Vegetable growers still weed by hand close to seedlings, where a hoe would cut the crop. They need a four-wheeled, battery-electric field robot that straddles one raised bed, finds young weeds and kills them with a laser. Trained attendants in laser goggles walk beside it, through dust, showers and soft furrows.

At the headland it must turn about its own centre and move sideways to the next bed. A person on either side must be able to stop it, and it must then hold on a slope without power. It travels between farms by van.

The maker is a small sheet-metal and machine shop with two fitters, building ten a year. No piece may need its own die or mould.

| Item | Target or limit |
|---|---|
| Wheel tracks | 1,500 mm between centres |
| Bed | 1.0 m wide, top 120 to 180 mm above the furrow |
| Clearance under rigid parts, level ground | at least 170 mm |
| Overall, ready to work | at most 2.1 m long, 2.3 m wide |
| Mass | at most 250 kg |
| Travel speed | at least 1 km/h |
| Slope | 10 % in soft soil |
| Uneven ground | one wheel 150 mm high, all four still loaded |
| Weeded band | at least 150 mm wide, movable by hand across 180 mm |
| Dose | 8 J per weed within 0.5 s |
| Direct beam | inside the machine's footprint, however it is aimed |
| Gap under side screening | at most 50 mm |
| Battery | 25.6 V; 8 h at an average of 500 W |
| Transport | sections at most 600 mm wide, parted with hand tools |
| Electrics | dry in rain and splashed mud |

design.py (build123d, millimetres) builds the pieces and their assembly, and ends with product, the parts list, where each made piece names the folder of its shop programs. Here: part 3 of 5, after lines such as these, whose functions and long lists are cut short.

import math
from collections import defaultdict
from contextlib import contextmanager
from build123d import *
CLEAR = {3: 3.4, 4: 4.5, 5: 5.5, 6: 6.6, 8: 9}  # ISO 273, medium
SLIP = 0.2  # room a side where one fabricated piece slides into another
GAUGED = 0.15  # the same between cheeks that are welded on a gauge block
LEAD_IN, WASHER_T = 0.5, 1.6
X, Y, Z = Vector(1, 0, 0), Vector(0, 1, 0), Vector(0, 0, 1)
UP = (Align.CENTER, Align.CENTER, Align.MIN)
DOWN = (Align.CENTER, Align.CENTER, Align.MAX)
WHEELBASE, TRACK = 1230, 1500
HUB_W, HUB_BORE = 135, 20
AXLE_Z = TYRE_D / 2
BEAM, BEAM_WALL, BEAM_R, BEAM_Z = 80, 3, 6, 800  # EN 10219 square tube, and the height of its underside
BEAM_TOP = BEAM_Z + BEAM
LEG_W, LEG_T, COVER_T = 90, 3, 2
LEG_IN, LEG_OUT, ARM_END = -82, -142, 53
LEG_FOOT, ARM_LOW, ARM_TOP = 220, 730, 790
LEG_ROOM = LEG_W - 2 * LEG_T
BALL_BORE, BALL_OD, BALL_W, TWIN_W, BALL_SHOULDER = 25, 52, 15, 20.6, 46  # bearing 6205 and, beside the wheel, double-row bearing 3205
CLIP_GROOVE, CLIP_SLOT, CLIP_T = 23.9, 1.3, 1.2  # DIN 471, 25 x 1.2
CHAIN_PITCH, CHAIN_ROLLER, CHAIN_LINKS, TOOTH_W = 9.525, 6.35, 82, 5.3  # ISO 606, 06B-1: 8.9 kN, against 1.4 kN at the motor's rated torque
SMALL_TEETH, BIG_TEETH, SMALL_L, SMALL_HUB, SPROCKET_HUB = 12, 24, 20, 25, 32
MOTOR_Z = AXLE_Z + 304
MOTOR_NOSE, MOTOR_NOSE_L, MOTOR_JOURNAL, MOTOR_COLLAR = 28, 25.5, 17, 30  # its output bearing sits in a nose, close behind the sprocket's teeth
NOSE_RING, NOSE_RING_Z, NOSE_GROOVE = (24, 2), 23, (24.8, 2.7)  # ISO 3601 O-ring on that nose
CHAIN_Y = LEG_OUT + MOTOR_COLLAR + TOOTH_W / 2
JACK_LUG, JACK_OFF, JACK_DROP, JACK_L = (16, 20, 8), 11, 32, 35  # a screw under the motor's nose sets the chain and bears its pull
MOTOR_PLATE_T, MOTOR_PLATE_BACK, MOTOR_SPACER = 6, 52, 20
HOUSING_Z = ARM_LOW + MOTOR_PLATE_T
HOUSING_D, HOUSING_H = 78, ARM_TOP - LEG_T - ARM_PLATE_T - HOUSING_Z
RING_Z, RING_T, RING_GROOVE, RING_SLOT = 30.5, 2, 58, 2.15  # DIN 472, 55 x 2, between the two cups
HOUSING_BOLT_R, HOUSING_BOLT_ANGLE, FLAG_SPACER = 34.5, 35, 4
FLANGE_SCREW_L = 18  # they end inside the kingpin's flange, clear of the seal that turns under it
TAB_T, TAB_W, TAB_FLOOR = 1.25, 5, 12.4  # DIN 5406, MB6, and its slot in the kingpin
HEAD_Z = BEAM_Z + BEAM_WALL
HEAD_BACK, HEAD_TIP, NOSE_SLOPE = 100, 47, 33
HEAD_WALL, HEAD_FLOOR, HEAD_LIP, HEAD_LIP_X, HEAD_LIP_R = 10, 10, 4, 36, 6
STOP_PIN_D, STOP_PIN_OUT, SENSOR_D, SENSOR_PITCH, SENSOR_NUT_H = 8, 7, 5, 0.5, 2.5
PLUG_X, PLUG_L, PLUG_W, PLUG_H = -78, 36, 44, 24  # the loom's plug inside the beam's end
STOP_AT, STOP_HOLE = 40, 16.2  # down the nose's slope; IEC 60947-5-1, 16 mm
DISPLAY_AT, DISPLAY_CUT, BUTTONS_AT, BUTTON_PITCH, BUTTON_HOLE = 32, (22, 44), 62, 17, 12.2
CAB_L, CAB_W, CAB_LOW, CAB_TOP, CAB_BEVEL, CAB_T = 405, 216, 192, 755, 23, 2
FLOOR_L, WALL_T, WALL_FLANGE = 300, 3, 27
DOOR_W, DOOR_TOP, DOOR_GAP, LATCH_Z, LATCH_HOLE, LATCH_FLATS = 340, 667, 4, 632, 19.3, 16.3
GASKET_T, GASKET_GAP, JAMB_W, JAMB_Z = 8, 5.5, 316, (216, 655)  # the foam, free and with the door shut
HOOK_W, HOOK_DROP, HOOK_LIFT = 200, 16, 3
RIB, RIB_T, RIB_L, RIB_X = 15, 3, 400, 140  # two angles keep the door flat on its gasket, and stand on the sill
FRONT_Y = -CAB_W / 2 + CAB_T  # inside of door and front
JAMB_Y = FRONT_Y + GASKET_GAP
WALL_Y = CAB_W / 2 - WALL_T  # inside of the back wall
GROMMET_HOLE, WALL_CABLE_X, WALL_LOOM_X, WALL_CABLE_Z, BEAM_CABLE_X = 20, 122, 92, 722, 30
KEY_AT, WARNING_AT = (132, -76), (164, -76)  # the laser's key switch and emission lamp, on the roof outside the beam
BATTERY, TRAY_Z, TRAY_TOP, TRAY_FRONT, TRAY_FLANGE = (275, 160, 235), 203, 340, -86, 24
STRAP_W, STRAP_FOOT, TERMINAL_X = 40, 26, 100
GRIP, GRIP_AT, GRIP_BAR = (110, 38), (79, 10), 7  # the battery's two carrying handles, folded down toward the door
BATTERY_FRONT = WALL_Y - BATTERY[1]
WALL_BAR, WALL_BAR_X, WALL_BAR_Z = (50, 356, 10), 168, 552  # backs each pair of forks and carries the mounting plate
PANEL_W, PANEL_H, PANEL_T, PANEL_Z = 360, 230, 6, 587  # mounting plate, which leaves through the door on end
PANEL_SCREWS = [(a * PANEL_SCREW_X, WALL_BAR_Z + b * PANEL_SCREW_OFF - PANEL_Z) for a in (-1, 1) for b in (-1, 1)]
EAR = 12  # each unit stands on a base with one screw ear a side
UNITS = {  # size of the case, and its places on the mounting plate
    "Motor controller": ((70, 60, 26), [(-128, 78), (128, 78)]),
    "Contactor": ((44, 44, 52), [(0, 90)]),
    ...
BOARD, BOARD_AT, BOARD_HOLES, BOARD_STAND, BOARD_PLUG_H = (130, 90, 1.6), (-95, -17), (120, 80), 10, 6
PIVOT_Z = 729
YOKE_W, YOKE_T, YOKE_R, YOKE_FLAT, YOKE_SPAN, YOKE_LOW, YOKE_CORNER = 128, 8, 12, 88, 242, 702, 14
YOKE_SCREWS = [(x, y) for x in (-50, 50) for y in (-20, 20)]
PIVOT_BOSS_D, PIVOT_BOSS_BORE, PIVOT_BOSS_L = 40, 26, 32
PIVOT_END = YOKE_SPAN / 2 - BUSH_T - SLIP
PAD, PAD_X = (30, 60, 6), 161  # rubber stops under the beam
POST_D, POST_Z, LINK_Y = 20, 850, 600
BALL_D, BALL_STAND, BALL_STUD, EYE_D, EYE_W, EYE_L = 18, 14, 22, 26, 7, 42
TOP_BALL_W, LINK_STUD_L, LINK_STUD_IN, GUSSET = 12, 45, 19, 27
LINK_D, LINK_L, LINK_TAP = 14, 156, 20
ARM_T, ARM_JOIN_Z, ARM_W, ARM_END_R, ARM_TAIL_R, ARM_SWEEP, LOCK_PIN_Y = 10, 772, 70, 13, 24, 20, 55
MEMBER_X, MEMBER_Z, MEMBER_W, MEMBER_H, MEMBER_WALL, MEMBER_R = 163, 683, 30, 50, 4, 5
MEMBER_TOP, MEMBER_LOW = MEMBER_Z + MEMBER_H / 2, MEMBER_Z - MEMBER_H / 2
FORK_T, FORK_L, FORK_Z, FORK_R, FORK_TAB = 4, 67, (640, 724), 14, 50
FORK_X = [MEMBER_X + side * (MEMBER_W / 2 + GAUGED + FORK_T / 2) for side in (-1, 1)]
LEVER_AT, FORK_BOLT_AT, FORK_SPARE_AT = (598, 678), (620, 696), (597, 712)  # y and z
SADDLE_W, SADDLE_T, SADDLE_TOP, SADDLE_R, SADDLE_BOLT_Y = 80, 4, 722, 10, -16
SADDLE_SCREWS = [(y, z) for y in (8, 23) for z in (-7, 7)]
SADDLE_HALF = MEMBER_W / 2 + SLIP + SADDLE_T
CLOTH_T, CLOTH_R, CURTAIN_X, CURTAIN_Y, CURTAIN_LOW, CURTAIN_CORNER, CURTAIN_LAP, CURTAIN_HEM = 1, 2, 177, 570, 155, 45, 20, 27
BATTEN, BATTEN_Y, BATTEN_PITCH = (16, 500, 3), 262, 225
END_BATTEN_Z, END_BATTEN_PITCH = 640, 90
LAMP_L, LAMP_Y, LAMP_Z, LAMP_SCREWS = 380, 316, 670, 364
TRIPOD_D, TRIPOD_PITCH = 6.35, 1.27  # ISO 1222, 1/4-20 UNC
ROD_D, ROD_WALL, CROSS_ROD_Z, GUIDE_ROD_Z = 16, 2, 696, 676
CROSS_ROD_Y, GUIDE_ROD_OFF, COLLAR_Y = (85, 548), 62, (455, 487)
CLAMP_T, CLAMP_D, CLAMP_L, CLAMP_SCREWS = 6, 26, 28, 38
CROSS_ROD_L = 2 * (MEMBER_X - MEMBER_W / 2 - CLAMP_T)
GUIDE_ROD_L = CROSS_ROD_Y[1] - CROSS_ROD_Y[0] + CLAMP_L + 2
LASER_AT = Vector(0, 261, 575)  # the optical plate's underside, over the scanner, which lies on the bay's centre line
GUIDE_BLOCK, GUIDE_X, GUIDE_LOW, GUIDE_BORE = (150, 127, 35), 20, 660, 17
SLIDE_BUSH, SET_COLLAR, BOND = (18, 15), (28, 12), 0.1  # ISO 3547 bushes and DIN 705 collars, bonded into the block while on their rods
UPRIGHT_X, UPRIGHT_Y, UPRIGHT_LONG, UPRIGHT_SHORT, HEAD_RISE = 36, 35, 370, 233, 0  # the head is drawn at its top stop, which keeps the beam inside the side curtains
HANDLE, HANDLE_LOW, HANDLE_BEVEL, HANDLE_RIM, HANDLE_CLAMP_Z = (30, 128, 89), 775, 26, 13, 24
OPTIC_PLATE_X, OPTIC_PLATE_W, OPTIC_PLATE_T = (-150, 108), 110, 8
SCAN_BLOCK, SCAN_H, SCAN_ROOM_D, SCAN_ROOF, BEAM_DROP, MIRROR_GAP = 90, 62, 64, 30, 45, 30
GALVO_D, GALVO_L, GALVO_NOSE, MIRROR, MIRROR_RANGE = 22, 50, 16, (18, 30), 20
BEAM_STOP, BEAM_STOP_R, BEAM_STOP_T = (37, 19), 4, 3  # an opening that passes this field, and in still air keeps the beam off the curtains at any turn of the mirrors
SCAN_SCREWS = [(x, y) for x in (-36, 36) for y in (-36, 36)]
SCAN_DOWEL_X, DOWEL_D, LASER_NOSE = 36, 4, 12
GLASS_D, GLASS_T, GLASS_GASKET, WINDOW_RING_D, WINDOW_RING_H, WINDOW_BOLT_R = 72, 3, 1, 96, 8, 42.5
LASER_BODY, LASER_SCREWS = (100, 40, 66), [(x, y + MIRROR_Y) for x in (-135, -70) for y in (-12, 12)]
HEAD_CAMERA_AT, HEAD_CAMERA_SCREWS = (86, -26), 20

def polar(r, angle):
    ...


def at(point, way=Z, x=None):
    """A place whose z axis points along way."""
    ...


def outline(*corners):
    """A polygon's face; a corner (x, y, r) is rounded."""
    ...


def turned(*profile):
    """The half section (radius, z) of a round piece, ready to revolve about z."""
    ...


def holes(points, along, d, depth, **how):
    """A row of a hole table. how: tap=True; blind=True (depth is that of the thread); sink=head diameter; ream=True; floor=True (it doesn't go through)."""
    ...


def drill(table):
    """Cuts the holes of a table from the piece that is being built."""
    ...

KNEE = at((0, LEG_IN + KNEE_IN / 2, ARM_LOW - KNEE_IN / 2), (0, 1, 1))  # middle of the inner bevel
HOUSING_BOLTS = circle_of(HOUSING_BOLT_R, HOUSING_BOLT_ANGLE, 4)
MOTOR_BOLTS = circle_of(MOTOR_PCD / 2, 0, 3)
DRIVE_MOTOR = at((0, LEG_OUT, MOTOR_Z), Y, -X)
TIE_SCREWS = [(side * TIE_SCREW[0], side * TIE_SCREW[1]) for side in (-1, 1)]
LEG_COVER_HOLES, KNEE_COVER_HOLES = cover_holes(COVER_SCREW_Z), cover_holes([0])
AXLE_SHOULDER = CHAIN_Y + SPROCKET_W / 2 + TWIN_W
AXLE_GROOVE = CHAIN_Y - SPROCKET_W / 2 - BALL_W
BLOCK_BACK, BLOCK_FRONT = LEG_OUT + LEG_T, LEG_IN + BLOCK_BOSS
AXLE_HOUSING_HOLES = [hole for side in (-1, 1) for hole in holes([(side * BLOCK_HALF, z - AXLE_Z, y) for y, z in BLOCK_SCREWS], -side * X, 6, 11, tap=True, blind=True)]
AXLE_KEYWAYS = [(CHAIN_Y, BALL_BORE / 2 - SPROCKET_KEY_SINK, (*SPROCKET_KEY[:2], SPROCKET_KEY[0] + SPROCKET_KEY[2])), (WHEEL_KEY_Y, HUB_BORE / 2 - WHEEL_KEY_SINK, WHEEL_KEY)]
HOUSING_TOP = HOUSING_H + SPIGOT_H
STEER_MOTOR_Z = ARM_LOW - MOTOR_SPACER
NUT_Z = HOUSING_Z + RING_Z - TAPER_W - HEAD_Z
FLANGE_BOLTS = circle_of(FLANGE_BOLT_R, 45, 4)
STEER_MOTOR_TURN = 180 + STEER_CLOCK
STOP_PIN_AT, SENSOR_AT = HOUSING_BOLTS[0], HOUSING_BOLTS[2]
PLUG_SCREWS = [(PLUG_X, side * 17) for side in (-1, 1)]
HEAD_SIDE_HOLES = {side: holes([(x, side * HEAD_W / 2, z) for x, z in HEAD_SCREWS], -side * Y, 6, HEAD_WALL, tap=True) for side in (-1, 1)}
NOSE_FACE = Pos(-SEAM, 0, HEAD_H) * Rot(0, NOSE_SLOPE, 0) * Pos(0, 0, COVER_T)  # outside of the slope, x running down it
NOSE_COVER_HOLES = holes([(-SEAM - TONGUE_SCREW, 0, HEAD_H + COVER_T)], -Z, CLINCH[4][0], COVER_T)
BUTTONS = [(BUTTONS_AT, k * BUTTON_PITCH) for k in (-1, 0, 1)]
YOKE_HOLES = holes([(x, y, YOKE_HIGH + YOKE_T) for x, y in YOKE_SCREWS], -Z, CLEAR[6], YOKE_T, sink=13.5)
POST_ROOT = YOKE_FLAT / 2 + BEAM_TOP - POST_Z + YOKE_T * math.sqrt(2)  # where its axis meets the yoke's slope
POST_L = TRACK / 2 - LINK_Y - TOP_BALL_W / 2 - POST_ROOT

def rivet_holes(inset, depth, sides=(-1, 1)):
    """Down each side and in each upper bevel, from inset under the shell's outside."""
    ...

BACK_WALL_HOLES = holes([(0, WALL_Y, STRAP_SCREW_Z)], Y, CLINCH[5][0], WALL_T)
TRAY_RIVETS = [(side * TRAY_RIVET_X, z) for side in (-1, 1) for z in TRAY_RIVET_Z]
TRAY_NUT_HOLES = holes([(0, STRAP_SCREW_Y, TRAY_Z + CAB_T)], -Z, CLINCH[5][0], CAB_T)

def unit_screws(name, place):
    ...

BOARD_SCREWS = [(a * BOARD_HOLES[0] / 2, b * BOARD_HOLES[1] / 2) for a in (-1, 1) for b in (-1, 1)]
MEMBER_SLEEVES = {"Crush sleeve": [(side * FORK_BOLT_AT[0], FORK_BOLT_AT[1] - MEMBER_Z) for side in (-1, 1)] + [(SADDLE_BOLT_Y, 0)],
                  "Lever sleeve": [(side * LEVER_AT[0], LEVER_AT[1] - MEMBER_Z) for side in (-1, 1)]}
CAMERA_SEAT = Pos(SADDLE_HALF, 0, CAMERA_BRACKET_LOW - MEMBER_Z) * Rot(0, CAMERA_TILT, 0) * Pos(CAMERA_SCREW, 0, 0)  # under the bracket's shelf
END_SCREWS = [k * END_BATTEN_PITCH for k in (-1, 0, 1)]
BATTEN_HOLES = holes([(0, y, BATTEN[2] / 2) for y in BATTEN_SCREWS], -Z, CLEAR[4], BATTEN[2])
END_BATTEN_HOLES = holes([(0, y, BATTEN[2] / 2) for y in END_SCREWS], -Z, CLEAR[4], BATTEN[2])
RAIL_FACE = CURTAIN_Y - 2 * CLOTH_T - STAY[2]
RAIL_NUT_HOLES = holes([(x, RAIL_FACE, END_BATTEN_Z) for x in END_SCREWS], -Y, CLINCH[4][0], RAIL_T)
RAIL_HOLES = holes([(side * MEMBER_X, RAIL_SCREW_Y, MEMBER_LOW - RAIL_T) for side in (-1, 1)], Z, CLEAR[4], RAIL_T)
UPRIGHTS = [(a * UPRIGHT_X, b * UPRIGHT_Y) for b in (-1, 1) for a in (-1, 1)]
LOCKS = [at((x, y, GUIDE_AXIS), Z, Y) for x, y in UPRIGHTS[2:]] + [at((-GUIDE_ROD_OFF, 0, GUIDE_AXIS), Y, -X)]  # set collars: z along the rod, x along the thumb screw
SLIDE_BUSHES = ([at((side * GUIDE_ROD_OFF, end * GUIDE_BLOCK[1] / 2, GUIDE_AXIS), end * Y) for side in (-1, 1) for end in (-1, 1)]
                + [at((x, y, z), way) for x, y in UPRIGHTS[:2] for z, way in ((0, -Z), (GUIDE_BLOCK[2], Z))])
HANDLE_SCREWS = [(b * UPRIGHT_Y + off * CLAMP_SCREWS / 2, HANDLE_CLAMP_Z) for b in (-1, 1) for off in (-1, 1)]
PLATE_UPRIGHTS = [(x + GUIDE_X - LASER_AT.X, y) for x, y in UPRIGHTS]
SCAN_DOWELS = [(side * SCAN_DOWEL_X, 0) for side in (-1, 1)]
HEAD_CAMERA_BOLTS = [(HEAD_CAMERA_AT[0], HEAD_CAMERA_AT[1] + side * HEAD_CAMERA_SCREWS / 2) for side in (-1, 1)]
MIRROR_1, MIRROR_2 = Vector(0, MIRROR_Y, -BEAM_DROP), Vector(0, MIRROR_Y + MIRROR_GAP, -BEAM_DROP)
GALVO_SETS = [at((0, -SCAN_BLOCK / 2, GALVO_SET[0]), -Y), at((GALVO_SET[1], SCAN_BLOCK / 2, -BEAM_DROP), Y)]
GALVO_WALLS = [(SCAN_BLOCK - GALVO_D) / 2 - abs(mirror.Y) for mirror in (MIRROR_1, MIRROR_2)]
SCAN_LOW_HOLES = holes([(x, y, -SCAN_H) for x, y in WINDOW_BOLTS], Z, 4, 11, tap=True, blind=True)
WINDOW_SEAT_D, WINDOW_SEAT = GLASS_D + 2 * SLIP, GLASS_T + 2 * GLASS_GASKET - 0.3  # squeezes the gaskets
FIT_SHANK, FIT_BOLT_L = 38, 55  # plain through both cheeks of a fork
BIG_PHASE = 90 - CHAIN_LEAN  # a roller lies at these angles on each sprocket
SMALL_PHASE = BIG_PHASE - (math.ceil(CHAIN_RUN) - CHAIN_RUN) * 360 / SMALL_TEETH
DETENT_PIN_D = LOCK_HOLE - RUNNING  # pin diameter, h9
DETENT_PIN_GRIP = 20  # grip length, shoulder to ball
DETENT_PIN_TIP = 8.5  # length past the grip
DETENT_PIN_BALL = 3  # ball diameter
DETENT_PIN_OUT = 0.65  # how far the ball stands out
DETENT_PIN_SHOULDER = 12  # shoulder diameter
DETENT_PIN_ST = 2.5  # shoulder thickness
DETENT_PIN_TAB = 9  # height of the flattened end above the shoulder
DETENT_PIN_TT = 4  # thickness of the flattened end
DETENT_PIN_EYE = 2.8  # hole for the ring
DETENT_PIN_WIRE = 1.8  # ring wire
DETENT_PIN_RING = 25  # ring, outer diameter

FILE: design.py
def make_detent_pin_pin():
    up, down = (Align.CENTER, Align.CENTER, Align.MIN), (Align.CENTER, Align.CENTER, Align.MAX)
    with BuildPart() as pin:
        Cylinder(DETENT_PIN_D / 2, DETENT_PIN_ST + DETENT_PIN_TAB, align=up)
        fillet(pin.edges().sort_by(Axis.Z)[-1], 0.8)
        with Locations((DETENT_PIN_TT / 2 + DETENT_PIN_D, 0, DETENT_PIN_ST), (-DETENT_PIN_TT / 2 - DETENT_PIN_D, 0, DETENT_PIN_ST)):  # flats at the end
            Box(2 * DETENT_PIN_D, 2 * DETENT_PIN_D, DETENT_PIN_TAB, align=up, mode=Mode.SUBTRACT)
        with Locations(Location((0, 0, DETENT_PIN_ST + DETENT_PIN_TAB - DETENT_PIN_EYE / 2 - 1.5), (0, 90, 0))):
            Cylinder(DETENT_PIN_EYE / 2, 2 * DETENT_PIN_D, mode=Mode.SUBTRACT)
        Cylinder(DETENT_PIN_SHOULDER / 2, DETENT_PIN_ST, align=up)
        chamfer(pin.edges().filter_by(GeomType.CIRCLE).group_by(SortBy.RADIUS)[-1], 0.3)
        Cylinder(DETENT_PIN_D / 2, DETENT_PIN_GRIP + DETENT_PIN_TIP, align=down)
        chamfer(pin.edges().sort_by(Axis.Z)[0], 0.15 * DETENT_PIN_D)
        with Locations((DETENT_PIN_D / 2 + DETENT_PIN_OUT - DETENT_PIN_BALL / 2, 0, -DETENT_PIN_GRIP - DETENT_PIN_BALL / 2)):
            Sphere(DETENT_PIN_BALL / 2)
    return pin.part


def make_detent_pin_ring():
    with BuildPart() as ring:
        middle = DETENT_PIN_ST + DETENT_PIN_TAB - DETENT_PIN_EYE / 2 - 1.5 + (DETENT_PIN_RING - DETENT_PIN_WIRE) / 2
        with Locations(Location((0, 0, middle), (90, 0, 0))):
            Torus((DETENT_PIN_RING - DETENT_PIN_WIRE) / 2, DETENT_PIN_WIRE / 2)
    return ring.part


PINCH_LUG, PINCH_SLIT, PINCH_OFF = 12, 1.2, 16
ROD_DROP, SIDE_STAND = CROSS_ROD_Z - GUIDE_ROD_Z, UPRIGHT_X - HANDLE[0] / 2
PINCHES = {  # the middle of each slit, with z along its screw
    "Flange clamp": [at((0, -PINCH_OFF, CLAMP_L - 7), X)],
    "Cross clamp": [at((0, 0, PINCH_OFF), Y), at((0, 0, -ROD_DROP - PINCH_OFF), X)],
    "Rod collar": [at((0, 0, PINCH_OFF), X)],
    "Side clamp": [at((0, 0, SIDE_STAND + PINCH_OFF), X)],
}


def pinch(name):
    """The slits of a rod clamp, with the lugs that its screws draw together."""
    for place in PINCHES[name]:
        with Locations(place):
            Box(PINCH_LUG, PINCH_LUG, PINCH_LUG)
            Box(CLAMP_L + 2, CLAMP_L + 2, PINCH_SLIT, mode=Mode.SUBTRACT)
            Cylinder(CLEAR[4] / 2, PINCH_LUG, align=UP, mode=Mode.SUBTRACT)
            Cylinder(2, PINCH_LUG, align=DOWN, mode=Mode.SUBTRACT)


def make_flange_clamp():
    """For a rod that stands on its flange."""
    with BuildPart() as clamp:
        with BuildSketch():
            RectangleRounded(CLAMP_SCREWS + 13, 22, 6)
        extrude(amount=CLAMP_T)
        Cylinder(CLAMP_D / 2 - 1, CLAMP_L, align=UP)
        pinch("Flange clamp")
        drill(holes([(0, 0, CLAMP_T)], Z, ROD_D, CLAMP_L) + holes([(side * CLAMP_SCREWS / 2, 0, 0) for side in (-1, 1)], Z, CLEAR[4], CLAMP_T))
    return clamp.part


def make_cross_clamp():
    """The upper rod runs along x through the origin, the lower one along y."""
    with BuildPart() as clamp:
        Cylinder(CLAMP_D / 2, CLAMP_L, rotation=(0, 90, 0))
        with Locations((0, 0, -ROD_DROP)):
            Cylinder(CLAMP_D / 2, CLAMP_L, rotation=(90, 0, 0))
        pinch("Cross clamp")
        drill(holes([(-CLAMP_L, 0, 0)], X, ROD_D, 2 * CLAMP_L) + holes([(0, -CLAMP_L, -ROD_DROP)], Y, ROD_D, 2 * CLAMP_L))
    return clamp.part


def make_rod_collar():
    with BuildPart() as collar:
        Cylinder(CLAMP_D / 2, CLAMP_L - 4, rotation=(90, 0, 0))
        pinch("Rod collar")
        drill(holes([(0, -CLAMP_L, 0)], Y, ROD_D, 2 * CLAMP_L))
    return collar.part


def make_side_clamp():
    """For a rod that runs along y, clear of its flange."""
    with BuildPart() as clamp:
        with BuildSketch():
            RectangleRounded(CLAMP_SCREWS + 13, CLAMP_L + 2, 6)
        extrude(amount=CLAMP_T)
        Box(CLAMP_D - 4, CLAMP_L, SIDE_STAND, align=UP)
        with Locations((0, 0, SIDE_STAND)):
            Cylinder(CLAMP_D / 2, CLAMP_L, rotation=(90, 0, 0))
        pinch("Side clamp")
        drill(holes([(0, -CLAMP_L, SIDE_STAND)], Y, ROD_D, 2 * CLAMP_L) + holes([(side * CLAMP_SCREWS / 2, 0, 0) for side in (-1, 1)], Z, CLEAR[5], CLAMP_T))
    return clamp.part


LATCH_GRIP = 2 * CAB_T + GASKET_GAP  # from the door's face to the back of the jamb


def make_latch_body():
    with BuildPart() as body:
        Cylinder(9.5, LATCH_GRIP - SLIP, align=DOWN)
        Box(16, 20, LATCH_GRIP, align=DOWN, mode=Mode.INTERSECT)
        Cone(15, 13, 6, align=UP)
        Hole(5.05)
    return body.part


def make_latch_handle():
    with BuildPart() as handle:
        revolve(turned((0, 28), (9, 28), (12, 26), (12, 6.1), (5, 6.1), (5, -LATCH_GRIP), (0, -LATCH_GRIP)))
        with BuildSketch(Plane.XY.offset(15)):
            add(outline((40, -7, 5), (40, 7, 5), (0, 11, 30), (-40, 7, 5), (-40, -7, 5), (0, -11, 30)))
        extrude(amount=12)
        with Locations((0, 0, -LATCH_GRIP)):
            Box(7, 7, 3, align=DOWN)
        drill(holes([(0, 0, -LATCH_GRIP - 3)], Z, 5, 10))
    return handle.part


def make_latch_cam():
    with BuildPart() as cam:
        with BuildSketch(Plane.XY.offset(-LATCH_GRIP)):
            with Locations((0, 13)):
                RectangleRounded(18, 44, 5)
            Rectangle(7, 7, mode=Mode.SUBTRACT)
        extrude(amount=-3)
    return cam.part


# ================================================================ bought parts: electrics and optics
def make_battery():
    long, wide, high = BATTERY
    with BuildPart() as battery:
        Box(long, wide, high, align=UP)
        fillet(battery.edges(), 4)
        with Locations(*[(side * TERMINAL_X, -wide / 4, high) for side in (-1, 1)]):
            Cylinder(11, 5, align=UP)
            Cylinder(6, 12, align=UP)
        with BuildSketch(Plane.XY.offset(high)) as handles:
            with Locations(*[(side * GRIP_AT[0], GRIP_AT[1]) for side in (-1, 1)]):
                RectangleRounded(GRIP[0], 2 * GRIP[1], 2 * GRIP_BAR)
                RectangleRounded(GRIP[0] - 2 * GRIP_BAR, 2 * (GRIP[1] - GRIP_BAR), GRIP_BAR, mode=Mode.SUBTRACT)
                Rectangle(GRIP[0], GRIP[1], align=(Align.CENTER, Align.MIN), mode=Mode.SUBTRACT)
        extrude(handles.sketch, GRIP_BAR)
        with Locations(*[(side * GRIP_AT[0] + end * (GRIP[0] - GRIP_BAR) / 2, GRIP_AT[1], high + GRIP_BAR / 2) for side in (-1, 1) for end in (-1, 1)]):
            Cylinder(GRIP_BAR, GRIP_BAR, rotation=(0, 90, 0))  # their hinges
    return battery.part


def make_unit(name):
    """A cased unit on a base with two screw ears: finned if it sheds heat, with its terminals along the lower edge."""
    long, wide, high = UNITS[name][0]
    with BuildPart() as unit:
        with BuildSketch():
            RectangleRounded(long + 2 * EAR, min(wide, 30), 4)
            with GridLocations(long + EAR, 0, 2, 1):
                Circle(CLEAR[4] / 2, mode=Mode.SUBTRACT)
        extrude(amount=3)
        with BuildSketch():
            RectangleRounded(long, wide, 3)
        extrude(amount=high)
        if long > 60:
            with Locations((0, 8, high)):
                with GridLocations(8, 0, int(long // 8) - 1, 1):
                    Box(4, wide - 16, 8, align=DOWN, mode=Mode.SUBTRACT)
        with Locations((0, 8 - wide / 2, high)):
            Box(long - 8, 10, 6, align=UP)
        if name == "Isolator":
            with Locations((0, 7, high)):
                Cylinder(13, 6, align=UP)
                Box(8, 28, 20, align=UP)
    return unit.part


def make_loom_plug():
    with BuildPart() as plug:
        with BuildSketch():
            RectangleRounded(14, PLUG_W, 3)
            with GridLocations(0, 2 * PLUG_SCREWS[1][1], 1, 2):
                Circle(CLEAR[4] / 2, mode=Mode.SUBTRACT)
        extrude(amount=3)
        Box(PLUG_L, 24, PLUG_H, align=UP)
        with Locations((0, 0, PLUG_H)):
            Box(14, 8, 3, align=UP)  # its latch
    return plug.part


def make_home_sensor():
    with BuildPart() as sensor:
        revolve(turned((0, 0), (SENSOR_D / 2, 0), (SENSOR_D / 2, 18), (1.8, 20), (0, 20)))
    return sensor.part


def make_stop_body():
    with BuildPart() as body:
        revolve(turned((0, 8), (14, 8, 1), (14, 0), (8, 0), (8, -10), (0, -10)))
        with Locations((0, 0, -10)):
            Box(11, 11, 16, align=DOWN)  # two contacts that open
    return body.part


def make_stop_head():
    with BuildPart() as head:
        revolve(turned((0, 24), (6, 24), (7, 25), (16, 24, 6), (16, 12, 1), (8, 12), (8, 8), (0, 8)))
    return head.part


def make_key_switch():
    with BuildPart() as switch:
        revolve(turned((0, 4), (9.5, 4, 1), (9.5, 0), (8, 0), (8, -12), (7, -12), (7, -30), (0, -30)))
        with BuildSketch(Plane.YZ):  # its key
            add(outline((3, 4), (3, 9), (10, 11, 2), (10, 28, 5), (-10, 28, 5), (-10, 11, 2), (-3, 9), (-3, 4)))
        extrude(amount=1, both=True)
    return switch.part


def make_emission_lamp():
    with BuildPart() as lamp:
        revolve(turned((0, 12), (9, 12, 6), (9, 3), (10, 3), (10, 0), (8, 0), (8, -12), (7, -12), (7, -30), (0, -30)))
    return lamp.part


def make_display():
    long, wide = DISPLAY_CUT
    with BuildPart() as display:
        with BuildSketch():
            RectangleRounded(long + 4, wide + 4, 2)
        extrude(amount=2)
        with BuildSketch():
            RectangleRounded(long - 0.4, wide - 0.4, 1)
        extrude(amount=-14)
        with Locations((0, 0, -COVER_T)):
            Box(6, wide + 0.8, 3, align=DOWN)  # its two snap catches
        with Locations((0, 0, 2)):
            Box(long - 4, wide - 6, 0.5, align=DOWN, mode=Mode.SUBTRACT)
    return display.part


def make_push_button():
    with BuildPart() as button:
        revolve(turned((0, 5), (5, 5, 2), (5, 3), (7.5, 3, 1), (7.5, 0), (6, 0), (6, -9), (4, -9), (4, -12), (0, -12)))
    return button.part


def make_antenna():
    with BuildPart() as antenna:
        with BuildSketch():
            RectangleRounded(82, 60, 22)
        extrude(amount=9)
        with BuildSketch():
            RectangleRounded(62, 56, 16)
        extrude(amount=22)
        fillet(antenna.edges().group_by(Axis.Z)[-1], 6)
    return antenna.part


def make_row_camera():
    """Hangs under z = 0 and looks along +x."""
    with BuildPart() as camera:
        with BuildSketch(Plane.YZ):
            with Locations((0, -12.5)):
                SlotOverall(90, 25)
        extrude(amount=12.5, both=True)
        with BuildSketch(Plane.YZ.offset(12.5)):
            with Locations((0, -12.5)):
                SlotOverall(84, 19)
        extrude(amount=-1, mode=Mode.SUBTRACT)
        drill(holes([(0, 0, 0)], -Z, TRIPOD_D, 8))
    return camera.part


def make_camera_glass():
    with BuildPart() as glass:
        with BuildSketch(Plane.YZ.offset(11.5)):
            with Locations((0, -12.5)):
                SlotOverall(84, 19)
        extrude(amount=1)
        drill(holes([(12.5, y, -12.5) for y in (-32, -17, 12, 32)], -X, 8, 0.5))
    return glass.part


def make_lamp():
    with BuildPart() as lamp:
        with BuildSketch():
            RectangleRounded(LAMP_L, 16, 3)
            with GridLocations(LAMP_SCREWS, 0, 2, 1):
                Circle(CLEAR[4] / 2, mode=Mode.SUBTRACT)
        extrude(amount=3)
        extrude(Plane.YZ * outline((-8, 0), (8, 0), (8, 15, 4), (2, 15, 1), (-8, 5)), LAMP_SCREWS / 2 - 8, both=True)
    return lamp.part


def make_laser():
    """Hangs under z = 0; its beam leaves the nose along +x."""
    long, wide, high = LASER_BODY
    front = -SCAN_BLOCK / 2 - 3
    with BuildPart() as laser:
        with Locations((front - long / 2, MIRROR_1.Y, 0)):
            Box(long, wide, high, align=DOWN)
            with Locations(*[(0, side * wide / 2, -z) for side in (-1, 1) for z in range(18, 62, 8)]):
                Box(long - 24, 10, 4, mode=Mode.SUBTRACT)  # fins
        with Locations(at((front, MIRROR_1.Y, -BEAM_DROP), X)):
            Cylinder(LASER_NOSE / 2, 12, align=UP)
        drill(holes([(front - long, MIRROR_1.Y, -BEAM_DROP + 4)], X, 36, 3) + holes([(x, y, 0) for x, y in LASER_SCREWS], -Z, 4, 10))
    return laser.part


def make_galvo():
    """The mirror's middle is the origin; the motor lies along +z."""
    with BuildPart() as galvo:
        with Locations((0, 0, GALVO_NOSE)):
            Cylinder(GALVO_D / 2, GALVO_L, align=UP)
            Cylinder(2.05, 30, align=UP, mode=Mode.SUBTRACT)
    return galvo.part


def make_scan_mirror():
    with BuildPart() as rotor:
        with BuildSketch(Plane.XZ):
            RectangleRounded(*MIRROR, 4)
        extrude(amount=2)
        revolve(turned((0, GALVO_NOSE - 2), (3.5, GALVO_NOSE - 2), (3.5, GALVO_NOSE - 0.1), (2, GALVO_NOSE - 0.1), (2, GALVO_NOSE + 29.9), (0, GALVO_NOSE + 29.9)))
    return rotor.part


def make_head_camera():
    with BuildPart() as camera:
        Box(29, 29, 42, align=DOWN)
        revolve(turned((0, -42), (15, -42), (15, -72), (12, -72), (12, -69), (0, -69)))
        drill(holes([(0, side * HEAD_CAMERA_SCREWS / 2, 0) for side in (-1, 1)], -Z, 3, 6))
    return camera.part


def make_window():
    with BuildPart() as glass:
        Cylinder(GLASS_D / 2, GLASS_T, align=UP)
    return glass.part


# ================================================================ where each copy sits, and the order that it goes in
PLACES, BODIES, JOINS, ORDER = defaultdict(list), defaultdict(list, frame=[]), [], [[]]
HERE, OVER, HALF_TURN = Location(), Rot(180, 0, 0), Rot(0, 0, 180)


def point(frame, p=(0, 0, 0)):
    return [round(v, 3) for v in (frame * Pos(Vector(p))).position]


def heading(frame, way):
    return [round(v, 5) + 0 for v in ((frame * Pos(Vector(way))).position - frame.position).normalized()]


def copy_of(piece, body, place):
    PLACES[piece].append(place)
    BODIES[body].append(f"{piece}-{len(PLACES[piece])}")
    return BODIES[body][-1]


def step(copies, way, travel, **how):
    ORDER[-1].append({"put": copies, **({"from": way, "travel": travel} if ORDER[-1] and travel else {}), **how})


def fit(piece, body, places, travel=30, way=Z, join=None, **how):
    """Puts in one copy or several, each along its own way; join is (the other copy, the kind)."""
    names, steps = [], defaultdict(list)
    for place in places if isinstance(places, list) else [places]:
        names.append(copy_of(piece, body, place))
        steps[tuple(heading(place, way))].append(names[-1])
        if join:
            JOINS.append([names[-1], *join])
    for along, copies in steps.items():
        step(copies, list(along), travel, **how)
    return names if isinstance(places, list) else names[0]

def fit_unit(place, travel, way, *parts):
    """A bought unit: each part is (piece, body), with its own place if it has one."""
    names = [copy_of(piece, body, own[0] if own else place) for piece, body, *own in parts]
    step(names, heading(place, way), travel)
    return names


def screws(kind, d, length, body, places):
    return fit(f"{kind} M{d}x{length}", body, places, length + 2)


def seats(frame, table, lift=0):
    """The places of the screws for a table of holes, lift above their mouths."""
    return [frame * at(hole["at"] - hole["along"] * lift, -hole["along"]) for hole in table]


def clinch(d, body, sheet, frame, table):
    """Presses a nut into the far side of each hole of a table."""
    fit(f"Clinch nut M{d}", body, [frame * at(hole["at"] + hole["along"] * hole["depth"], hole["along"]) for hole in table], 5, join=(sheet, "press"))


def spread(frame, points, z=0):
    return [frame * Pos(x, y, z) for x, y in points]


@contextmanager
def group(name, frame=HERE, way=Z, travel=0, **how):
    """What is built aside, and then goes in as one."""
    ORDER.append([])
    yield
    steps = ORDER.pop()
    put_first = not [s for s in ORDER[-1] if "put" in s]
    ORDER[-1].append({"group": name, "steps": steps})
    ORDER[-1].append({"put": [f"@{name}"], **({} if put_first or not travel else {"from": heading(frame, way), "travel": travel}), **how})


# ---------------------------------------------------------------- laser head and bay
HEAD, CARRIAGE = Pos(LASER_AT), Pos(GUIDE_X, LASER_AT.Y, GUIDE_LOW)
GALVOS = [HEAD * at(MIRROR_1) * Rot(0, 0, 45), HEAD * at(MIRROR_2, X) * Rot(0, 0, 135)]
MEMBERS = [Pos(-MEMBER_X, 0, MEMBER_Z) * HALF_TURN, Pos(MEMBER_X, 0, MEMBER_Z)]
GUIDE_ROD_X = [GUIDE_X + side * GUIDE_ROD_OFF for side in (-1, 1)]
ROW_CAMERA = MEMBERS[0] * CAMERA_SEAT
SET_SCREW_L, HEIGHT_SCREW_L, ACROSS_SCREW_L = 12, 25, 12


def tighten(name, body):
    """The pinch screws of a body's clamps of one kind."""
    clamps = [clamp for k, clamp in enumerate(PLACES[name], 1) if f"{name}-{k}" in BODIES[body]]
    screws("Cap screw", 4, PINCH_LUG, body, [clamp * place * Pos(0, 0, PINCH_LUG / 2) for clamp in clamps for place in PINCHES[name]])


def thumb_screws(length, locks):
    screws("Thumb screw", 6, length, "carriage", [CARRIAGE * lock * at((ROD_D / 2 + length, 0, 0), X) for lock in locks])


def build_scanner():
    with group("scanner", HEAD, -Z, 40):
        fit("Scanner block", "head", HEAD)
        for n, place in enumerate(GALVOS, 1):
            fit_unit(place, 70, Z, ("Galvanometer", "head"), ("Scan mirror", f"mirror {n}"))
        screws("Set screw", 5, SET_SCREW_L, "head", [HEAD * place * Pos(0, 0, SET_SCREW_L - wall) for place, wall in zip(GALVO_SETS, GALVO_WALLS)])
        glass = -SCAN_H - (WINDOW_SEAT + GLASS_T) / 2
        with group("window", HEAD, -Z, 20):
            fit("Window ring", "head", HEAD * Pos(0, 0, -SCAN_H))
            for piece, z in (("Window gasket", glass - GLASS_GASKET), ("Window", glass), ("Window gasket", glass + GLASS_T)):
                fit(piece, "head", HEAD * Pos(0, 0, z), 10)
        fit("Beam stop", "head", HEAD * Pos(0, 0, -SCAN_H - WINDOW_RING_H - BEAM_STOP_T), 10, -Z)
        screws("Button screw", 4, 20, "head", seats(HEAD, SCAN_LOW_HOLES, WINDOW_RING_H + BEAM_STOP_T))


def build_laser_head():
    plate = fit("Optical plate", "head", HEAD)
    fit("Dowel 4x16", "head", spread(HEAD, SCAN_DOWELS, -OPTIC_PLATE_T), 20, join=(plate, "press"))
    uprights = fit("Short upright", "head", spread(HEAD, PLATE_UPRIGHTS[:2], OPTIC_PLATE_T)) + fit("Long upright", "head", spread(HEAD, PLATE_UPRIGHTS[2:], OPTIC_PLATE_T))
    screws("Sunk screw", 6, 20, "head", [place * OVER for place in spread(HEAD, PLATE_UPRIGHTS)])
    build_scanner()
    screws("Button screw", 5, 16, "head", spread(HEAD, SCAN_SCREWS, OPTIC_PLATE_T))
    fit("Laser module", "head", HEAD, 30, -X)
    screws("Button screw", 4, 16, "head", spread(HEAD, LASER_SCREWS, OPTIC_PLATE_T))
    fit("Head camera", "head", HEAD * Pos(*HEAD_CAMERA_AT), 20, -Z)
    screws("Button screw", 3, 12, "head", spread(HEAD, HEAD_CAMERA_BOLTS, OPTIC_PLATE_T))
    fit("Rod collar", "head", CARRIAGE * at((*UPRIGHTS[2], -HEAD_RISE - (CLAMP_L - 4) / 2), Y), UPRIGHT_LONG, -Y, (uprights[2], "clamp"))
    tighten("Rod collar", "head")
    with group("guide block", HEAD, Z, UPRIGHT_LONG):
        block = fit("Guide block", "carriage", CARRIAGE)
        fit("Set collar", "carriage", [CARRIAGE * lock for lock in LOCKS], 45, X, (block, "glue"))
        fit("Slide bush", "carriage", [CARRIAGE * bush * Pos(0, 0, -SLIDE_BUSH[1]) for bush in SLIDE_BUSHES], 20, Z, (block, "glue"))
    with group("handle", HEAD, Z, UPRIGHT_LONG):
        handle = Pos(GUIDE_X, LASER_AT.Y, HANDLE_LOW)
        fit("Handle", "head", handle)
        clamps = fit("Side clamp", "head", [handle * at((math.copysign(HANDLE[0] / 2, x), y, HANDLE_CLAMP_Z), (x, 0, 0), (0, y, 0)) for x, y in UPRIGHTS])
        JOINS.extend([clamp, upright, "clamp"] for clamp, upright in zip(clamps, uprights))
        reach = HANDLE[0] / 2 + CLAMP_T
        screws("Cap screw", 5, 50, "head", [handle * at((reach, y, z), X) for y, z in HANDLE_SCREWS])
        fit("Lock nut M5", "head", [handle * at((-reach, y, z), -X) for y, z in HANDLE_SCREWS], 12)
    tighten("Side clamp", "head")
    thumb_screws(HEIGHT_SCREW_L, LOCKS[:2])


def build_rod_frame():
    """The head on its two guide rods, and these under the two cross rods; gives the clamps' places."""
    with group("laser head"):
        build_laser_head()
    guides = fit("Guide rod", "frame", [at((x, sum(CROSS_ROD_Y) / 2, GUIDE_ROD_Z), Y) for x in GUIDE_ROD_X], GUIDE_ROD_L)
    thumb_screws(ACROSS_SCREW_L, LOCKS[2:])
    for y in COLLAR_Y:
        fit("Rod collar", "frame", Pos(GUIDE_ROD_X[0], y, GUIDE_ROD_Z), 140, Y, (guides[0], "clamp"))
    flanges = []
    for y, way in zip(CROSS_ROD_Y, (-Y, Y)):
        crosses = fit("Cross clamp", "frame", [Pos(x, y, CROSS_ROD_Z) for x in GUIDE_ROD_X], 40, way)
        cross_rod = fit("Cross rod", "frame", at((0, y, CROSS_ROD_Z), X), CROSS_ROD_L)
        JOINS.extend([clamp, held, "clamp"] for clamp, guide in zip(crosses, guides) for held in (guide, cross_rod))
        ends = [at((side * (CROSS_ROD_L / 2 + CLAMP_T), y, CROSS_ROD_Z), -side * X, side * Y) for side in (-1, 1)]
        fit("Flange clamp", "frame", ends, 30, -Z, (cross_rod, "clamp"))
        flanges += ends
    for name in ("Rod collar", "Cross clamp", "Flange clamp"):
        tighten(name, "frame")
    return flanges


def lamp_place(member):
    side = 1 if member is MEMBERS[1] else -1
    return member * at((-MEMBER_W / 2, side * LAMP_Y, LAMP_Z - MEMBER_Z), -X, -Y)


def hang_curtains():
    turns = (HERE, HALF_TURN)
    for n, turn in enumerate(turns, 1):
        with group(f"curtain rail {n}", turn, -Z, 30):
            clinch(4, "frame", fit("Curtain rail", "frame", turn), turn, RAIL_NUT_HOLES)
        screws("Button screw", 4, 8, "frame", seats(turn, RAIL_HOLES))
    fit("Curtain stay", "frame", [turn * at((x, RAIL_FACE, END_BATTEN_Z), Y, Z) for turn in turns for x in END_SCREWS], 20)
    for piece in ("Inner curtain", "Outer curtain"):
        for turn in turns:
            fit(piece, "frame", turn, 25, X)
    battens = [Pos(end * MEMBER_X, side * BATTEN_Y, MEMBER_LOW - CLOTH_T - BATTEN[2] / 2) * OVER for end in (-1, 1) for side in (-1, 1)]
    fit("Curtain batten", "frame", battens, 20)
    screws("Button screw", 4, 8, "frame", [seat for batten in battens for seat in seats(batten, BATTEN_HOLES)])
    battens = [turn * at((0, CURTAIN_Y + BATTEN[2] / 2, END_BATTEN_Z), Y, Z) for turn in turns]
    fit("End batten", "frame", battens, 20)
    screws("Button screw", 4, 12, "frame", [seat for batten in battens for seat in seats(batten, END_BATTEN_HOLES)])


def build_bay():
    flanges = build_rod_frame()
    for n, member in enumerate(MEMBERS, 1):
        front = member is MEMBERS[0]
        with group(f"cross member {n}", member, X, 40):
            tube = fit("Cross member", "frame", member)
            for piece, places in MEMBER_SLEEVES.items():
                fit(piece, "frame", [member * at((-MEMBER_W / 2, y, z), X) for y, z in places], MEMBER_W + 2, Z, (tube, "weld"))
            fit("Lamp bar", "frame", lamp_place(member))
            screws("Button screw", 4, 8, "frame", spread(lamp_place(member), [(side * LAMP_SCREWS / 2, 0) for side in (-1, 1)], 3))
            with group(f"saddle {n}", member, Z, 60):
                fit("Saddle", "frame", member)
                if front:
                    fit("Bar pin", "frame", Pos(-MEMBER_X, 0, SADDLE_TOP))
                    screws("Button screw", 8, 16, "frame", Pos(-MEMBER_X, 0, SADDLE_TOP - SADDLE_T) * OVER)
            fit("Black screw M4x8", "frame", [member * at((SADDLE_HALF, y, z), X) for y, z in SADDLE_SCREWS], 10)
            if front:
                with group("row camera", member, X, 30):
                    fit("Camera bracket", "frame", member)
                    fit_unit(ROW_CAMERA, 20, -Z, ("Row camera", "frame"), ("Camera glass", "frame"))
                    fit("Camera screw", "frame", ROW_CAMERA * Pos(0, 0, COVER_T), 10)
            screws("Hex bolt", 8, 50, "frame", member * at((SADDLE_HALF + COVER_T * front, SADDLE_BOLT_Y, 0), X))
            fit("Lock nut M8", "frame", member * at((-SADDLE_HALF, SADDLE_BOLT_Y, 0), -X), 20)
    screws("Button screw", 4, 10, "frame", [flange * Pos(side * CLAMP_SCREWS / 2, 0, CLAMP_T) for flange in flanges for side in (-1, 1)])
    hang_curtains()


# ---------------------------------------------------------------- cabinets
SIDES = [Pos(0, -TRACK / 2, 0), Pos(0, TRACK / 2, 0) * HALF_TURN]
PANEL = at((0, WALL_Y - WALL_BAR[2] - PANEL_T, PANEL_Z), -Y)
BATTERY_AT = Pos(0, BATTERY_FRONT + BATTERY[1] / 2, TRAY_Z + CAB_T)
POWER_UNITS = ["Motor controller", "Contactor", "Isolator", "Fuse holder", "Fuse block", "Charging socket"]
CABINET_UNITS = [POWER_UNITS + ["Computer"], POWER_UNITS + ["Laser driver", "Scanner driver"]]


PIVOT_ENDS = [at((0, hand * PIVOT_END, PIVOT_Z), hand * Y) for hand in (-1, 1)]


def build_back_wall(n, side, shell):
    wall = fit("Back wall", "frame", side)
    for turn in (HERE, Pos(0, 2 * WALL_Y - WALL_FLANGE + WALL_T, 0) * HALF_TURN):
        JOINS.append([fit("Wall flange", "frame", side * turn, 30, -Y if turn is HERE else Y, (wall, "weld")), shell, "glue"])
    boss = fit("Pivot boss", "frame", side * PIVOT_ENDS[1], PIVOT_BOSS_L, Z, (wall, "weld"))
    fit("Rocker bush", "frame", side * PIVOT_ENDS[1], 25, Z, (boss, "press"))
    fit("Fork plate", "frame", [side * at((hand * x, CAB_W / 2, 0), X) for hand in (-1, 1) for x in FORK_X], 10, X, (wall, "weld"))
    fit("Wall bar", "frame", [side * at((hand * WALL_BAR_X, WALL_Y, WALL_BAR_Z), -Y, hand * X) for hand in (-1, 1)], 20, Z, (wall, "weld"))
    for piece, x in (("Loom grommet", WALL_LOOM_X), ("Bay grommet", WALL_CABLE_X)):
        fit(piece, "frame", [side * at((hand * x, CAB_W / 2, WALL_CABLE_Z), Y) for hand in (-1, 1)], 10, Z, (wall, "snap"))
    clinch(5, "frame", wall, side, BACK_WALL_HOLES)
    with group(f"battery tray {n}", side, -Y, 30):
        clinch(5, "frame", fit("Battery tray", "frame", side), side, TRAY_NUT_HOLES)
    fit("Tray rivet", "frame", [side * at((x, CAB_W / 2, z), Y) for x, z in TRAY_RIVETS], 15)
    fit("Battery", "frame", side * BATTERY_AT, 150)
    fit("Battery strap", "frame", side, 30)
    screws("Button screw", 5, 8, "frame", seats(side, TRAY_NUT_HOLES + BACK_WALL_HOLES, CAB_T))
    panel = side * PANEL
    with group(f"mounting plate {n}", panel, Z, 40):
        fit("Mounting plate", "frame", panel)
        for name in CABINET_UNITS[n - 1]:
            fit(name, "frame", spread(panel, UNITS[name][1]))
        screws("Button screw", 4, 8, "frame", spread(panel, [p for name in CABINET_UNITS[n - 1] for place in UNITS[name][1] for p in unit_screws(name, place)], 3))
        board = panel * Pos(*BOARD_AT)
        fit("Standoff", "frame", spread(board, BOARD_SCREWS), 10)
        fit("Safety board", "frame", board * Pos(0, 0, BOARD_STAND))
        screws("Button screw", 3, 6, "frame", spread(board, BOARD_SCREWS, BOARD_STAND + BOARD[2]))
    screws("Button screw", 5, 12, "frame", spread(panel, PANEL_SCREWS))


def build_cabinet(n, side):
    laser = "Laser driver" in CABINET_UNITS[n - 1]
    shell = fit("Laser cabinet shell" if laser else "Cabinet shell", "frame", side)
    fit("Cabinet floor", "frame", side * Pos(0, CAB_T / 2, CAB_LOW), 10, -Z, (shell, "weld"))
    jamb = fit("Door jamb", "frame", side * at((0, JAMB_Y + CAB_T, 0), -Y), 20, Z, (shell, "weld"))
    front = fit("Cabinet front", "frame", side * at((0, FRONT_Y, 0), -Y), 20, Z, (shell, "weld"))
    boss = fit("Pivot boss", "frame", side * PIVOT_ENDS[0], PIVOT_BOSS_L, Z, (front, "weld"))
    JOINS.append([boss, jamb, "weld"])
    fit("Rocker bush", "frame", side * PIVOT_ENDS[0], 25, Z, (boss, "press"))
    fit("Rocker pad", "frame", [side * Pos(end * PAD_X, 0, CAB_TOP) for end in (-1, 1)], 10, Z, (shell, "glue"))
    for piece, place in (("Key switch", KEY_AT), ("Emission lamp", WARNING_AT)) if laser else ():
        fit(piece, "frame", side * Pos(*place, CAB_TOP), 35)
        fit("Panel nut", "frame", side * Pos(*place, CAB_TOP - CAB_T) * OVER, 35)
    fit("Door gasket", "frame", side * at((0, JAMB_Y + (GASKET_T - GASKET_GAP) / 2, 0), -Y), 20, Z, (jamb, "glue"))
    latch = side * at((0, -CAB_W / 2, LATCH_Z), -Y)
    hang = {"turn": {"at": point(side, (0, JAMB_Y, JAMB_Z[0])), "axis": heading(side, X), "angle": 4}, "path": [[0, 0, HOOK_DROP + 2], [40 * v for v in heading(side, -Y)]]}
    with group(f"door {n}", **hang):
        door = fit("Door", "frame", side * at((0, FRONT_Y, 0), -Y))
        fit("Door hook", "frame", side * Pos(0, FRONT_Y, JAMB_Z[0] + HOOK_LIFT), 10, Y, (door, "weld"))
        for hand, turn, way in ((-1, 0, Y), (1, 90, X)):
            fit("Door rib", "frame", side * Pos(hand * RIB_X, FRONT_Y, JAMB_Z[0]) * Rot(0, 0, turn), 20, way, (door, "weld"))
        fit_unit(latch, 20, Z, ("Latch body", "frame"), ("Latch handle", "frame"))
        fit("Latch nut", "frame", latch * Pos(0, 0, -CAB_T) * OVER, 20)
    fit("Latch cam", "frame", latch, 10, -Z)
    screws("Button screw", 5, 6, "frame", latch * Pos(0, 0, -LATCH_GRIP - 3) * OVER)
    with group(f"back wall {n}", side, Y, CAB_W):
        build_back_wall(n, side, shell)
    fit("Rocker pin", f"beam {n}", side * at((0, 0, PIVOT_Z), -Y), YOKE_SPAN)
    fit("Blind rivet", "frame", seats(side, rivet_holes(0, CAB_T)), 15)


def clamp_members():
    out = MEMBER_W / 2 + GAUGED + FORK_T
    bolts = lambda x, y, z: [member * at((x, end * y, z - MEMBER_Z), (x, 0, 0), (0, -end, 0)) for member in MEMBERS for end in (-1, 1)]
    fit("Fit bolt", "frame", bolts(out, *FORK_BOLT_AT), FIT_BOLT_L + 2)
    fit("Cam lever", "frame", bolts(out, *LEVER_AT), FIT_BOLT_L + 2)
    fit("Washer M8", "frame", bolts(-out, *FORK_BOLT_AT) + bolts(-out, *LEVER_AT), 18)
    fit("Lock nut M8", "frame", bolts(-out - WASHER_T, *FORK_BOLT_AT) + bolts(-out - WASHER_T, *LEVER_AT), 18)


# ---------------------------------------------------------------- corners
CORNERS = {  # end, side, turn of the leg, turn of the steering motor, cover of the nose
    1: (-1, -1, 180, STEER_MOTOR_TURN, "Stop cover"),
    2: (1, -1, 0, STEER_MOTOR_TURN, "Nose cover"),
    3: (-1, 1, 0, STEER_MOTOR_TURN, "Display cover"),
    4: (1, 1, 180, STEER_MOTOR_TURN + 120, "Stop cover"),
}
LEGS = {n: Pos(end * WHEELBASE / 2, side * TRACK / 2, 0) * Rot(0, 0, turn) for n, (end, side, turn, *_) in CORNERS.items()}
NOSES = {n: Pos(end * WHEELBASE / 2, side * TRACK / 2, HEAD_Z) * Rot(0, 0, 90 - 90 * end) for n, (end, side, *_) in CORNERS.items()}
BEAM_OF = {n: "beam 1" if side < 0 else "beam 2" for n, (_, side, *_) in CORNERS.items()}
AXLE, SENSOR_Z, STOP_PIN_L = at((0, 0, AXLE_Z), Y, Z) * Rot(0, 0, BIG_PHASE), -3, 16
DRIVE_SHAFT = at((0, LEG_OUT, MOTOR_Z), Y, Z) * Rot(0, 0, SMALL_PHASE)
AXLE_HOUSING, JACK = at((0, 0, AXLE_Z), Y, -X), Pos(0, BLOCK_BACK, MOTOR_Z - JACK_DROP)
THIN_NUT_H = {6: 3, 8: 4}


def steering_motor(n):
    return LEGS[n] * Pos(0, 0, STEER_MOTOR_Z) * Rot(0, 0, CORNERS[n][3])


def build_axle(n):
    frame, leg, wheel = LEGS[n], f"leg {n}", f"wheel {n}"
    keys = [frame * AXLE * at((floor, 0, z), X, Z) for z, floor, _ in AXLE_KEYWAYS]
    along = lambda z: frame * AXLE_HOUSING * Pos(0, 0, z)
    housing = fit("Axle housing", leg, along(0))
    far = fit_unit(along(AXLE_GROOVE), 65, Z, ("Ball bearing outer ring", leg), ("Ball bearing inner ring", wheel))
    fit("Wheel sprocket", wheel, frame * AXLE * Pos(0, 0, CHAIN_Y), 75, Vector(polar(1, -BIG_PHASE)))
    with group(f"axle shaft {n}", frame, Y, 70):
        axle = fit("Axle", wheel, frame * AXLE)
        near = fit_unit(along(AXLE_SHOULDER - TWIN_W), 60, -Z, ("Twin bearing outer ring", leg), ("Twin bearing inner ring", wheel))
        fit("Sprocket key", wheel, keys[0], 10)
    JOINS.extend([ring, seat, "press"] for bearing in (far, near) for ring, seat in zip(bearing, (housing, axle)))
    fit("Bearing circlip", leg, along(AXLE_SHOULDER), 170, Z, (housing, "snap"))
    fit("Axle seal", leg, along(BLOCK_FRONT) * OVER, 170, -Z, (housing, "press"))
    fit("Axle circlip", wheel, frame * AXLE * Pos(0, 0, AXLE_GROOVE - CLIP_T), 12, -Z, (axle, "snap"))
    fit("Wheel key", wheel, keys[1], 10)


def build_kingpin(n):
    frame, leg, beam = LEGS[n], f"leg {n}", BEAM_OF[n]
    housing = fit("Steering housing", leg, frame * Pos(0, 0, HOUSING_Z))
    ring = frame * Pos(0, 0, HOUSING_Z + RING_Z)
    fit("Housing circlip", leg, ring, 35, Z, (housing, "snap"))
    bearing = lambda place: fit_unit(place, 35, Z, ("Taper bearing cup", leg), ("Taper bearing cone", beam))
    upper = bearing(ring * Pos(0, 0, RING_T))
    fit("Kingpin seal", leg, frame * Pos(0, 0, HOUSING_Z + HOUSING_TOP) * OVER, 10, -Z, (housing, "press"))
    kingpin = fit("Kingpin", beam, NOSES[n], 80)
    lower = bearing(ring * OVER)
    JOINS.extend([[upper[0], housing, "press"], [lower[0], housing, "press"], [upper[1], kingpin, "press"], [lower[1], kingpin, "press"]])
    fit("Tab washer", beam, NOSES[n] * Pos(0, 0, NUT_Z), 25, -Z)
    fit("Slotted nut", beam, NOSES[n] * Pos(0, 0, NUT_Z - TAB_T), 25, -Z)


def build_leg(n):
    frame, leg, wheel, shaft, beam, nose = LEGS[n], f"leg {n}", f"wheel {n}", f"drive shaft {n}", BEAM_OF[n], NOSES[n]
    back = fit("Leg back", leg, frame)
    arm_plate = fit("Arm plate", leg, frame * Pos(0, 0, HOUSING_Z + HOUSING_H), 10, -Z, (back, "weld"))
    fit("Jack lug", leg, frame * JACK, 10, Y, (back, "weld"))
    for x, way in ((LEG_ROOM / 2, Z), (-LEG_W / 2, -Z)):
        JOINS.append([fit("Leg side", leg, frame * at((x, 0, 0), X), 10, way, (back, "weld")), arm_plate, "weld"])
    fit_unit(frame * DRIVE_MOTOR, 55, -Z, ("Motor gearbox", leg), ("Motor can", leg), ("Motor shaft", shaft, frame * DRIVE_SHAFT))
    screws("Button screw", 6, 12, leg, spread(frame * DRIVE_MOTOR, MOTOR_BOLTS, LEG_T))
    with group(f"jack screw {n}", frame, -Z, JACK_L):
        screws("Hex bolt", 6, JACK_L, leg, frame * JACK * Pos(0, JACK_OFF, JACK_DROP - MOTOR_NOSE / 2 - JACK_L) * OVER)
        fit("Thin nut M6", leg, frame * JACK * Pos(0, JACK_OFF, -JACK_LUG[2] - THIN_NUT_H[6]), JACK_L)
    with group(f"axle {n}", frame, Y, 70):
        build_axle(n)
    screws("Button screw", 6, 12, leg, seats(frame * AXLE_HOUSING, AXLE_HOUSING_HOLES, LEG_T + GAUGED))
    fit("Motor sprocket", shaft, frame * DRIVE_SHAFT * Pos(0, 0, MOTOR_COLLAR + TOOTH_W / 2))
    tip = frame * DRIVE_SHAFT * Pos(0, 0, MOTOR_COLLAR + SMALL_L)
    fit("Large washer M6", shaft, tip, 10)
    screws("Button screw", 6, 12, shaft, tip * Pos(0, 0, WASHER_T))
    fit("Chain", leg, frame * at((0, CHAIN_Y, AXLE_Z), Y, Z), 0, in_place="wound")
    for piece, place, table in (("Leg cover", frame * Pos(0, LEG_IN, 0), LEG_COVER_HOLES), ("Knee cover", frame * KNEE, KNEE_COVER_HOLES)):
        with group(f"{piece.lower()} {n}", place, Y, 25):
            clinch(4, leg, fit(piece, leg, place), place, table)
        screws("Button screw", 4, 8, leg, seats(place, table, LEG_T + SLIP))
    with group(f"kingpin {n}", frame, -Z, 80):
        build_kingpin(n)
    *plain, flag = spread(nose, [HOUSING_BOLTS[k] for k in (0, 1, 3, 2)], ARM_TOP - HEAD_Z)
    screws("Cap screw", 5, 25, leg, plain)
    fit("Spacer M5x4", leg, flag, 10)
    screws("Cap screw", 5, 30, leg, flag * Pos(0, 0, FLAG_SPACER))
    with group(f"steering head {n}", nose, Z, 15):
        head = fit("Steering head", beam, nose)
        fit("Dowel 8x16", beam, nose * Pos(*STOP_PIN_AT, -STOP_PIN_OUT), 20, -Z, (head, "press"))
        fit("Home sensor", beam, nose * Pos(*SENSOR_AT, SENSOR_Z), 20)
        fit("Sensor nut", beam, nose * Pos(*SENSOR_AT, HEAD_FLOOR), 12)
        fit("Loom plug", beam, nose * Pos(PLUG_X, 0, HEAD_FLOOR))
        screws("Button screw", 4, 8, beam, spread(nose, PLUG_SCREWS, HEAD_FLOOR + 3))
    screws("Button screw", 6, FLANGE_SCREW_L, beam, spread(nose, FLANGE_BOLTS, HEAD_FLOOR))
    with group(f"steering motor {n}", frame, -Z, 40):
        motor = steering_motor(n)
        fit_unit(motor, 0, Z, ("Motor gearbox", leg), ("Motor can", leg), ("Motor shaft", beam, nose * Pos(0, 0, STEER_MOTOR_Z - HEAD_Z)))
        fit("Motor seal", leg, motor * Pos(0, 0, NOSE_RING_Z))
        fit("Spacer M6x20", leg, spread(motor, MOTOR_BOLTS), 10)
        fit("Motor plate", leg, frame * Pos(0, 0, ARM_LOW))
        screws("Sunk screw", 6, 35, leg, spread(motor, MOTOR_BOLTS, MOTOR_SPACER + MOTOR_PLATE_T))
    screws("Button screw", 5, 60, leg, spread(frame, TIE_SCREWS, ARM_TOP))
    fit_unit(frame * AXLE, HUB_W + 25, Z, ("Spoked wheel", wheel), ("Tyre", wheel))
    fit("Wheel nut", wheel, frame * AXLE * Pos(0, 0, HUB_W / 2), 22)


def build_nose_cover(n):
    beam, face, kind = BEAM_OF[n], NOSES[n] * NOSE_FACE, CORNERS[n][4]
    behind = Pos(0, 0, -COVER_T) * OVER
    with group(f"nose cover {n}", NOSES[n], X, 90):
        cover = fit(kind, beam, NOSES[n])
        clinch(4, beam, cover, NOSES[n], NOSE_COVER_HOLES)
        if kind == "Stop cover":
            fit_unit(face * Pos(STOP_AT, 0), 30, Z, ("Stop button body", beam), ("Stop button head", beam))
            fit("Stop button nut", beam, face * Pos(STOP_AT, 0) * behind, 30)
        if kind == "Display cover":
            fit("Display", beam, face * Pos(DISPLAY_AT, 0), 20, Z, (cover, "snap"))
            fit("Push button", beam, spread(face, BUTTONS), 15)
            fit("Push button nut", beam, [place * behind for place in spread(face, BUTTONS)], 15)
    screws("Button screw", 4, 8, beam, seats(NOSES[n], NOSE_COVER_HOLES, BEAM_WALL + SLIP))


def build_beam(n, side):
    beam, pivot = f"beam {n}", side * Pos(0, 0, PIVOT_Z)
    tube = fit("Beam", beam, side * Pos(0, 0, BEAM_Z + BEAM / 2))
    fit("Yoke boss", beam, spread(side, YOKE_SCREWS, BEAM_TOP), BEAM + 2, Z, (tube, "weld"))
    fit("Loom grommet", beam, [side * Pos(end * BEAM_CABLE_X, 0, BEAM_Z) * OVER for end in (-1, 1)], 10, Z, (tube, "snap"))
    with group(f"yoke {n}", side, Z, 30):
        yoke = fit("Yoke", beam, pivot)
        post = fit("Link post", beam, side * Pos(0, POST_ROOT, POST_Z), 20, Y, (yoke, "weld"))
        JOINS.append([fit("Post gusset", beam, side * at((0, POST_ROOT + POST_D / 2, POST_Z - POST_D / 2), X), 20, X, (yoke, "weld")), post, "weld"])
        fit("Link stud", beam, side * at((0, POST_ROOT + POST_L + LINK_STUD_L - LINK_STUD_IN, POST_Z), Y), LINK_STUD_IN + 2)
    screws("Sunk screw", 6, 20, beam, seats(pivot, YOKE_HOLES))
    for corner in (k for k in CORNERS if BEAM_OF[k] == beam):
        with group(f"leg {corner}", NOSES[corner], X, HEAD_BACK):
            build_leg(corner)
        screws("Button screw", 6, 12, beam, seats(NOSES[corner], HEAD_SIDE_HOLES[-1] + HEAD_SIDE_HOLES[1], BEAM_WALL + SLIP))
        build_nose_cover(corner)
    fit("Antenna", beam, side * Pos(0, 0, BEAM_TOP + YOKE_T), 10, Z, (yoke, "magnet"))


# ---------------------------------------------------------------- differential
BAR = Pos(-MEMBER_X, 0, ARM_JOIN_Z)
YOKE_BALLS = [Vector(0, side * LINK_Y, POST_Z) for side in (-1, 1)]
BAR_BALLS = [Vector(-MEMBER_X - ARM_SWEEP, side * LINK_Y, ARM_JOIN_Z - under - BALL_STAND) for side, under in ((-1, ARM_T), (1, 0))]


def build_link(n):
    link, top, foot = f"link {n}", YOKE_BALLS[n - 1], BAR_BALLS[n - 1]
    along = (top - foot).normalized()
    middle = at((top + foot) / 2, along, Y.cross(along))
    inward = Y * -math.copysign(1, top.Y)
    with group(link, HERE, inward, LINK_STUD_L - LINK_STUD_IN + 2):
        fit("Link rod", link, middle)
        fit("Thin nut M8", link, [middle * turn * Pos(0, 0, LINK_L / 2) for turn in (HERE, OVER)], 10)
        fit_unit(at(top, -along, along.cross(inward)), 25, -Z, ("Top rod end eye", link), ("Top rod end ball", f"beam {n}", at(top, inward)))
        fit_unit(at(foot, along, Z.cross(along)), 25, -Z, ("Rod end eye", link), ("Rod end ball", "bar", at(foot)))
    fit("Lock nut M8", f"beam {n}", at(top + inward * TOP_BALL_W / 2, inward), 16)
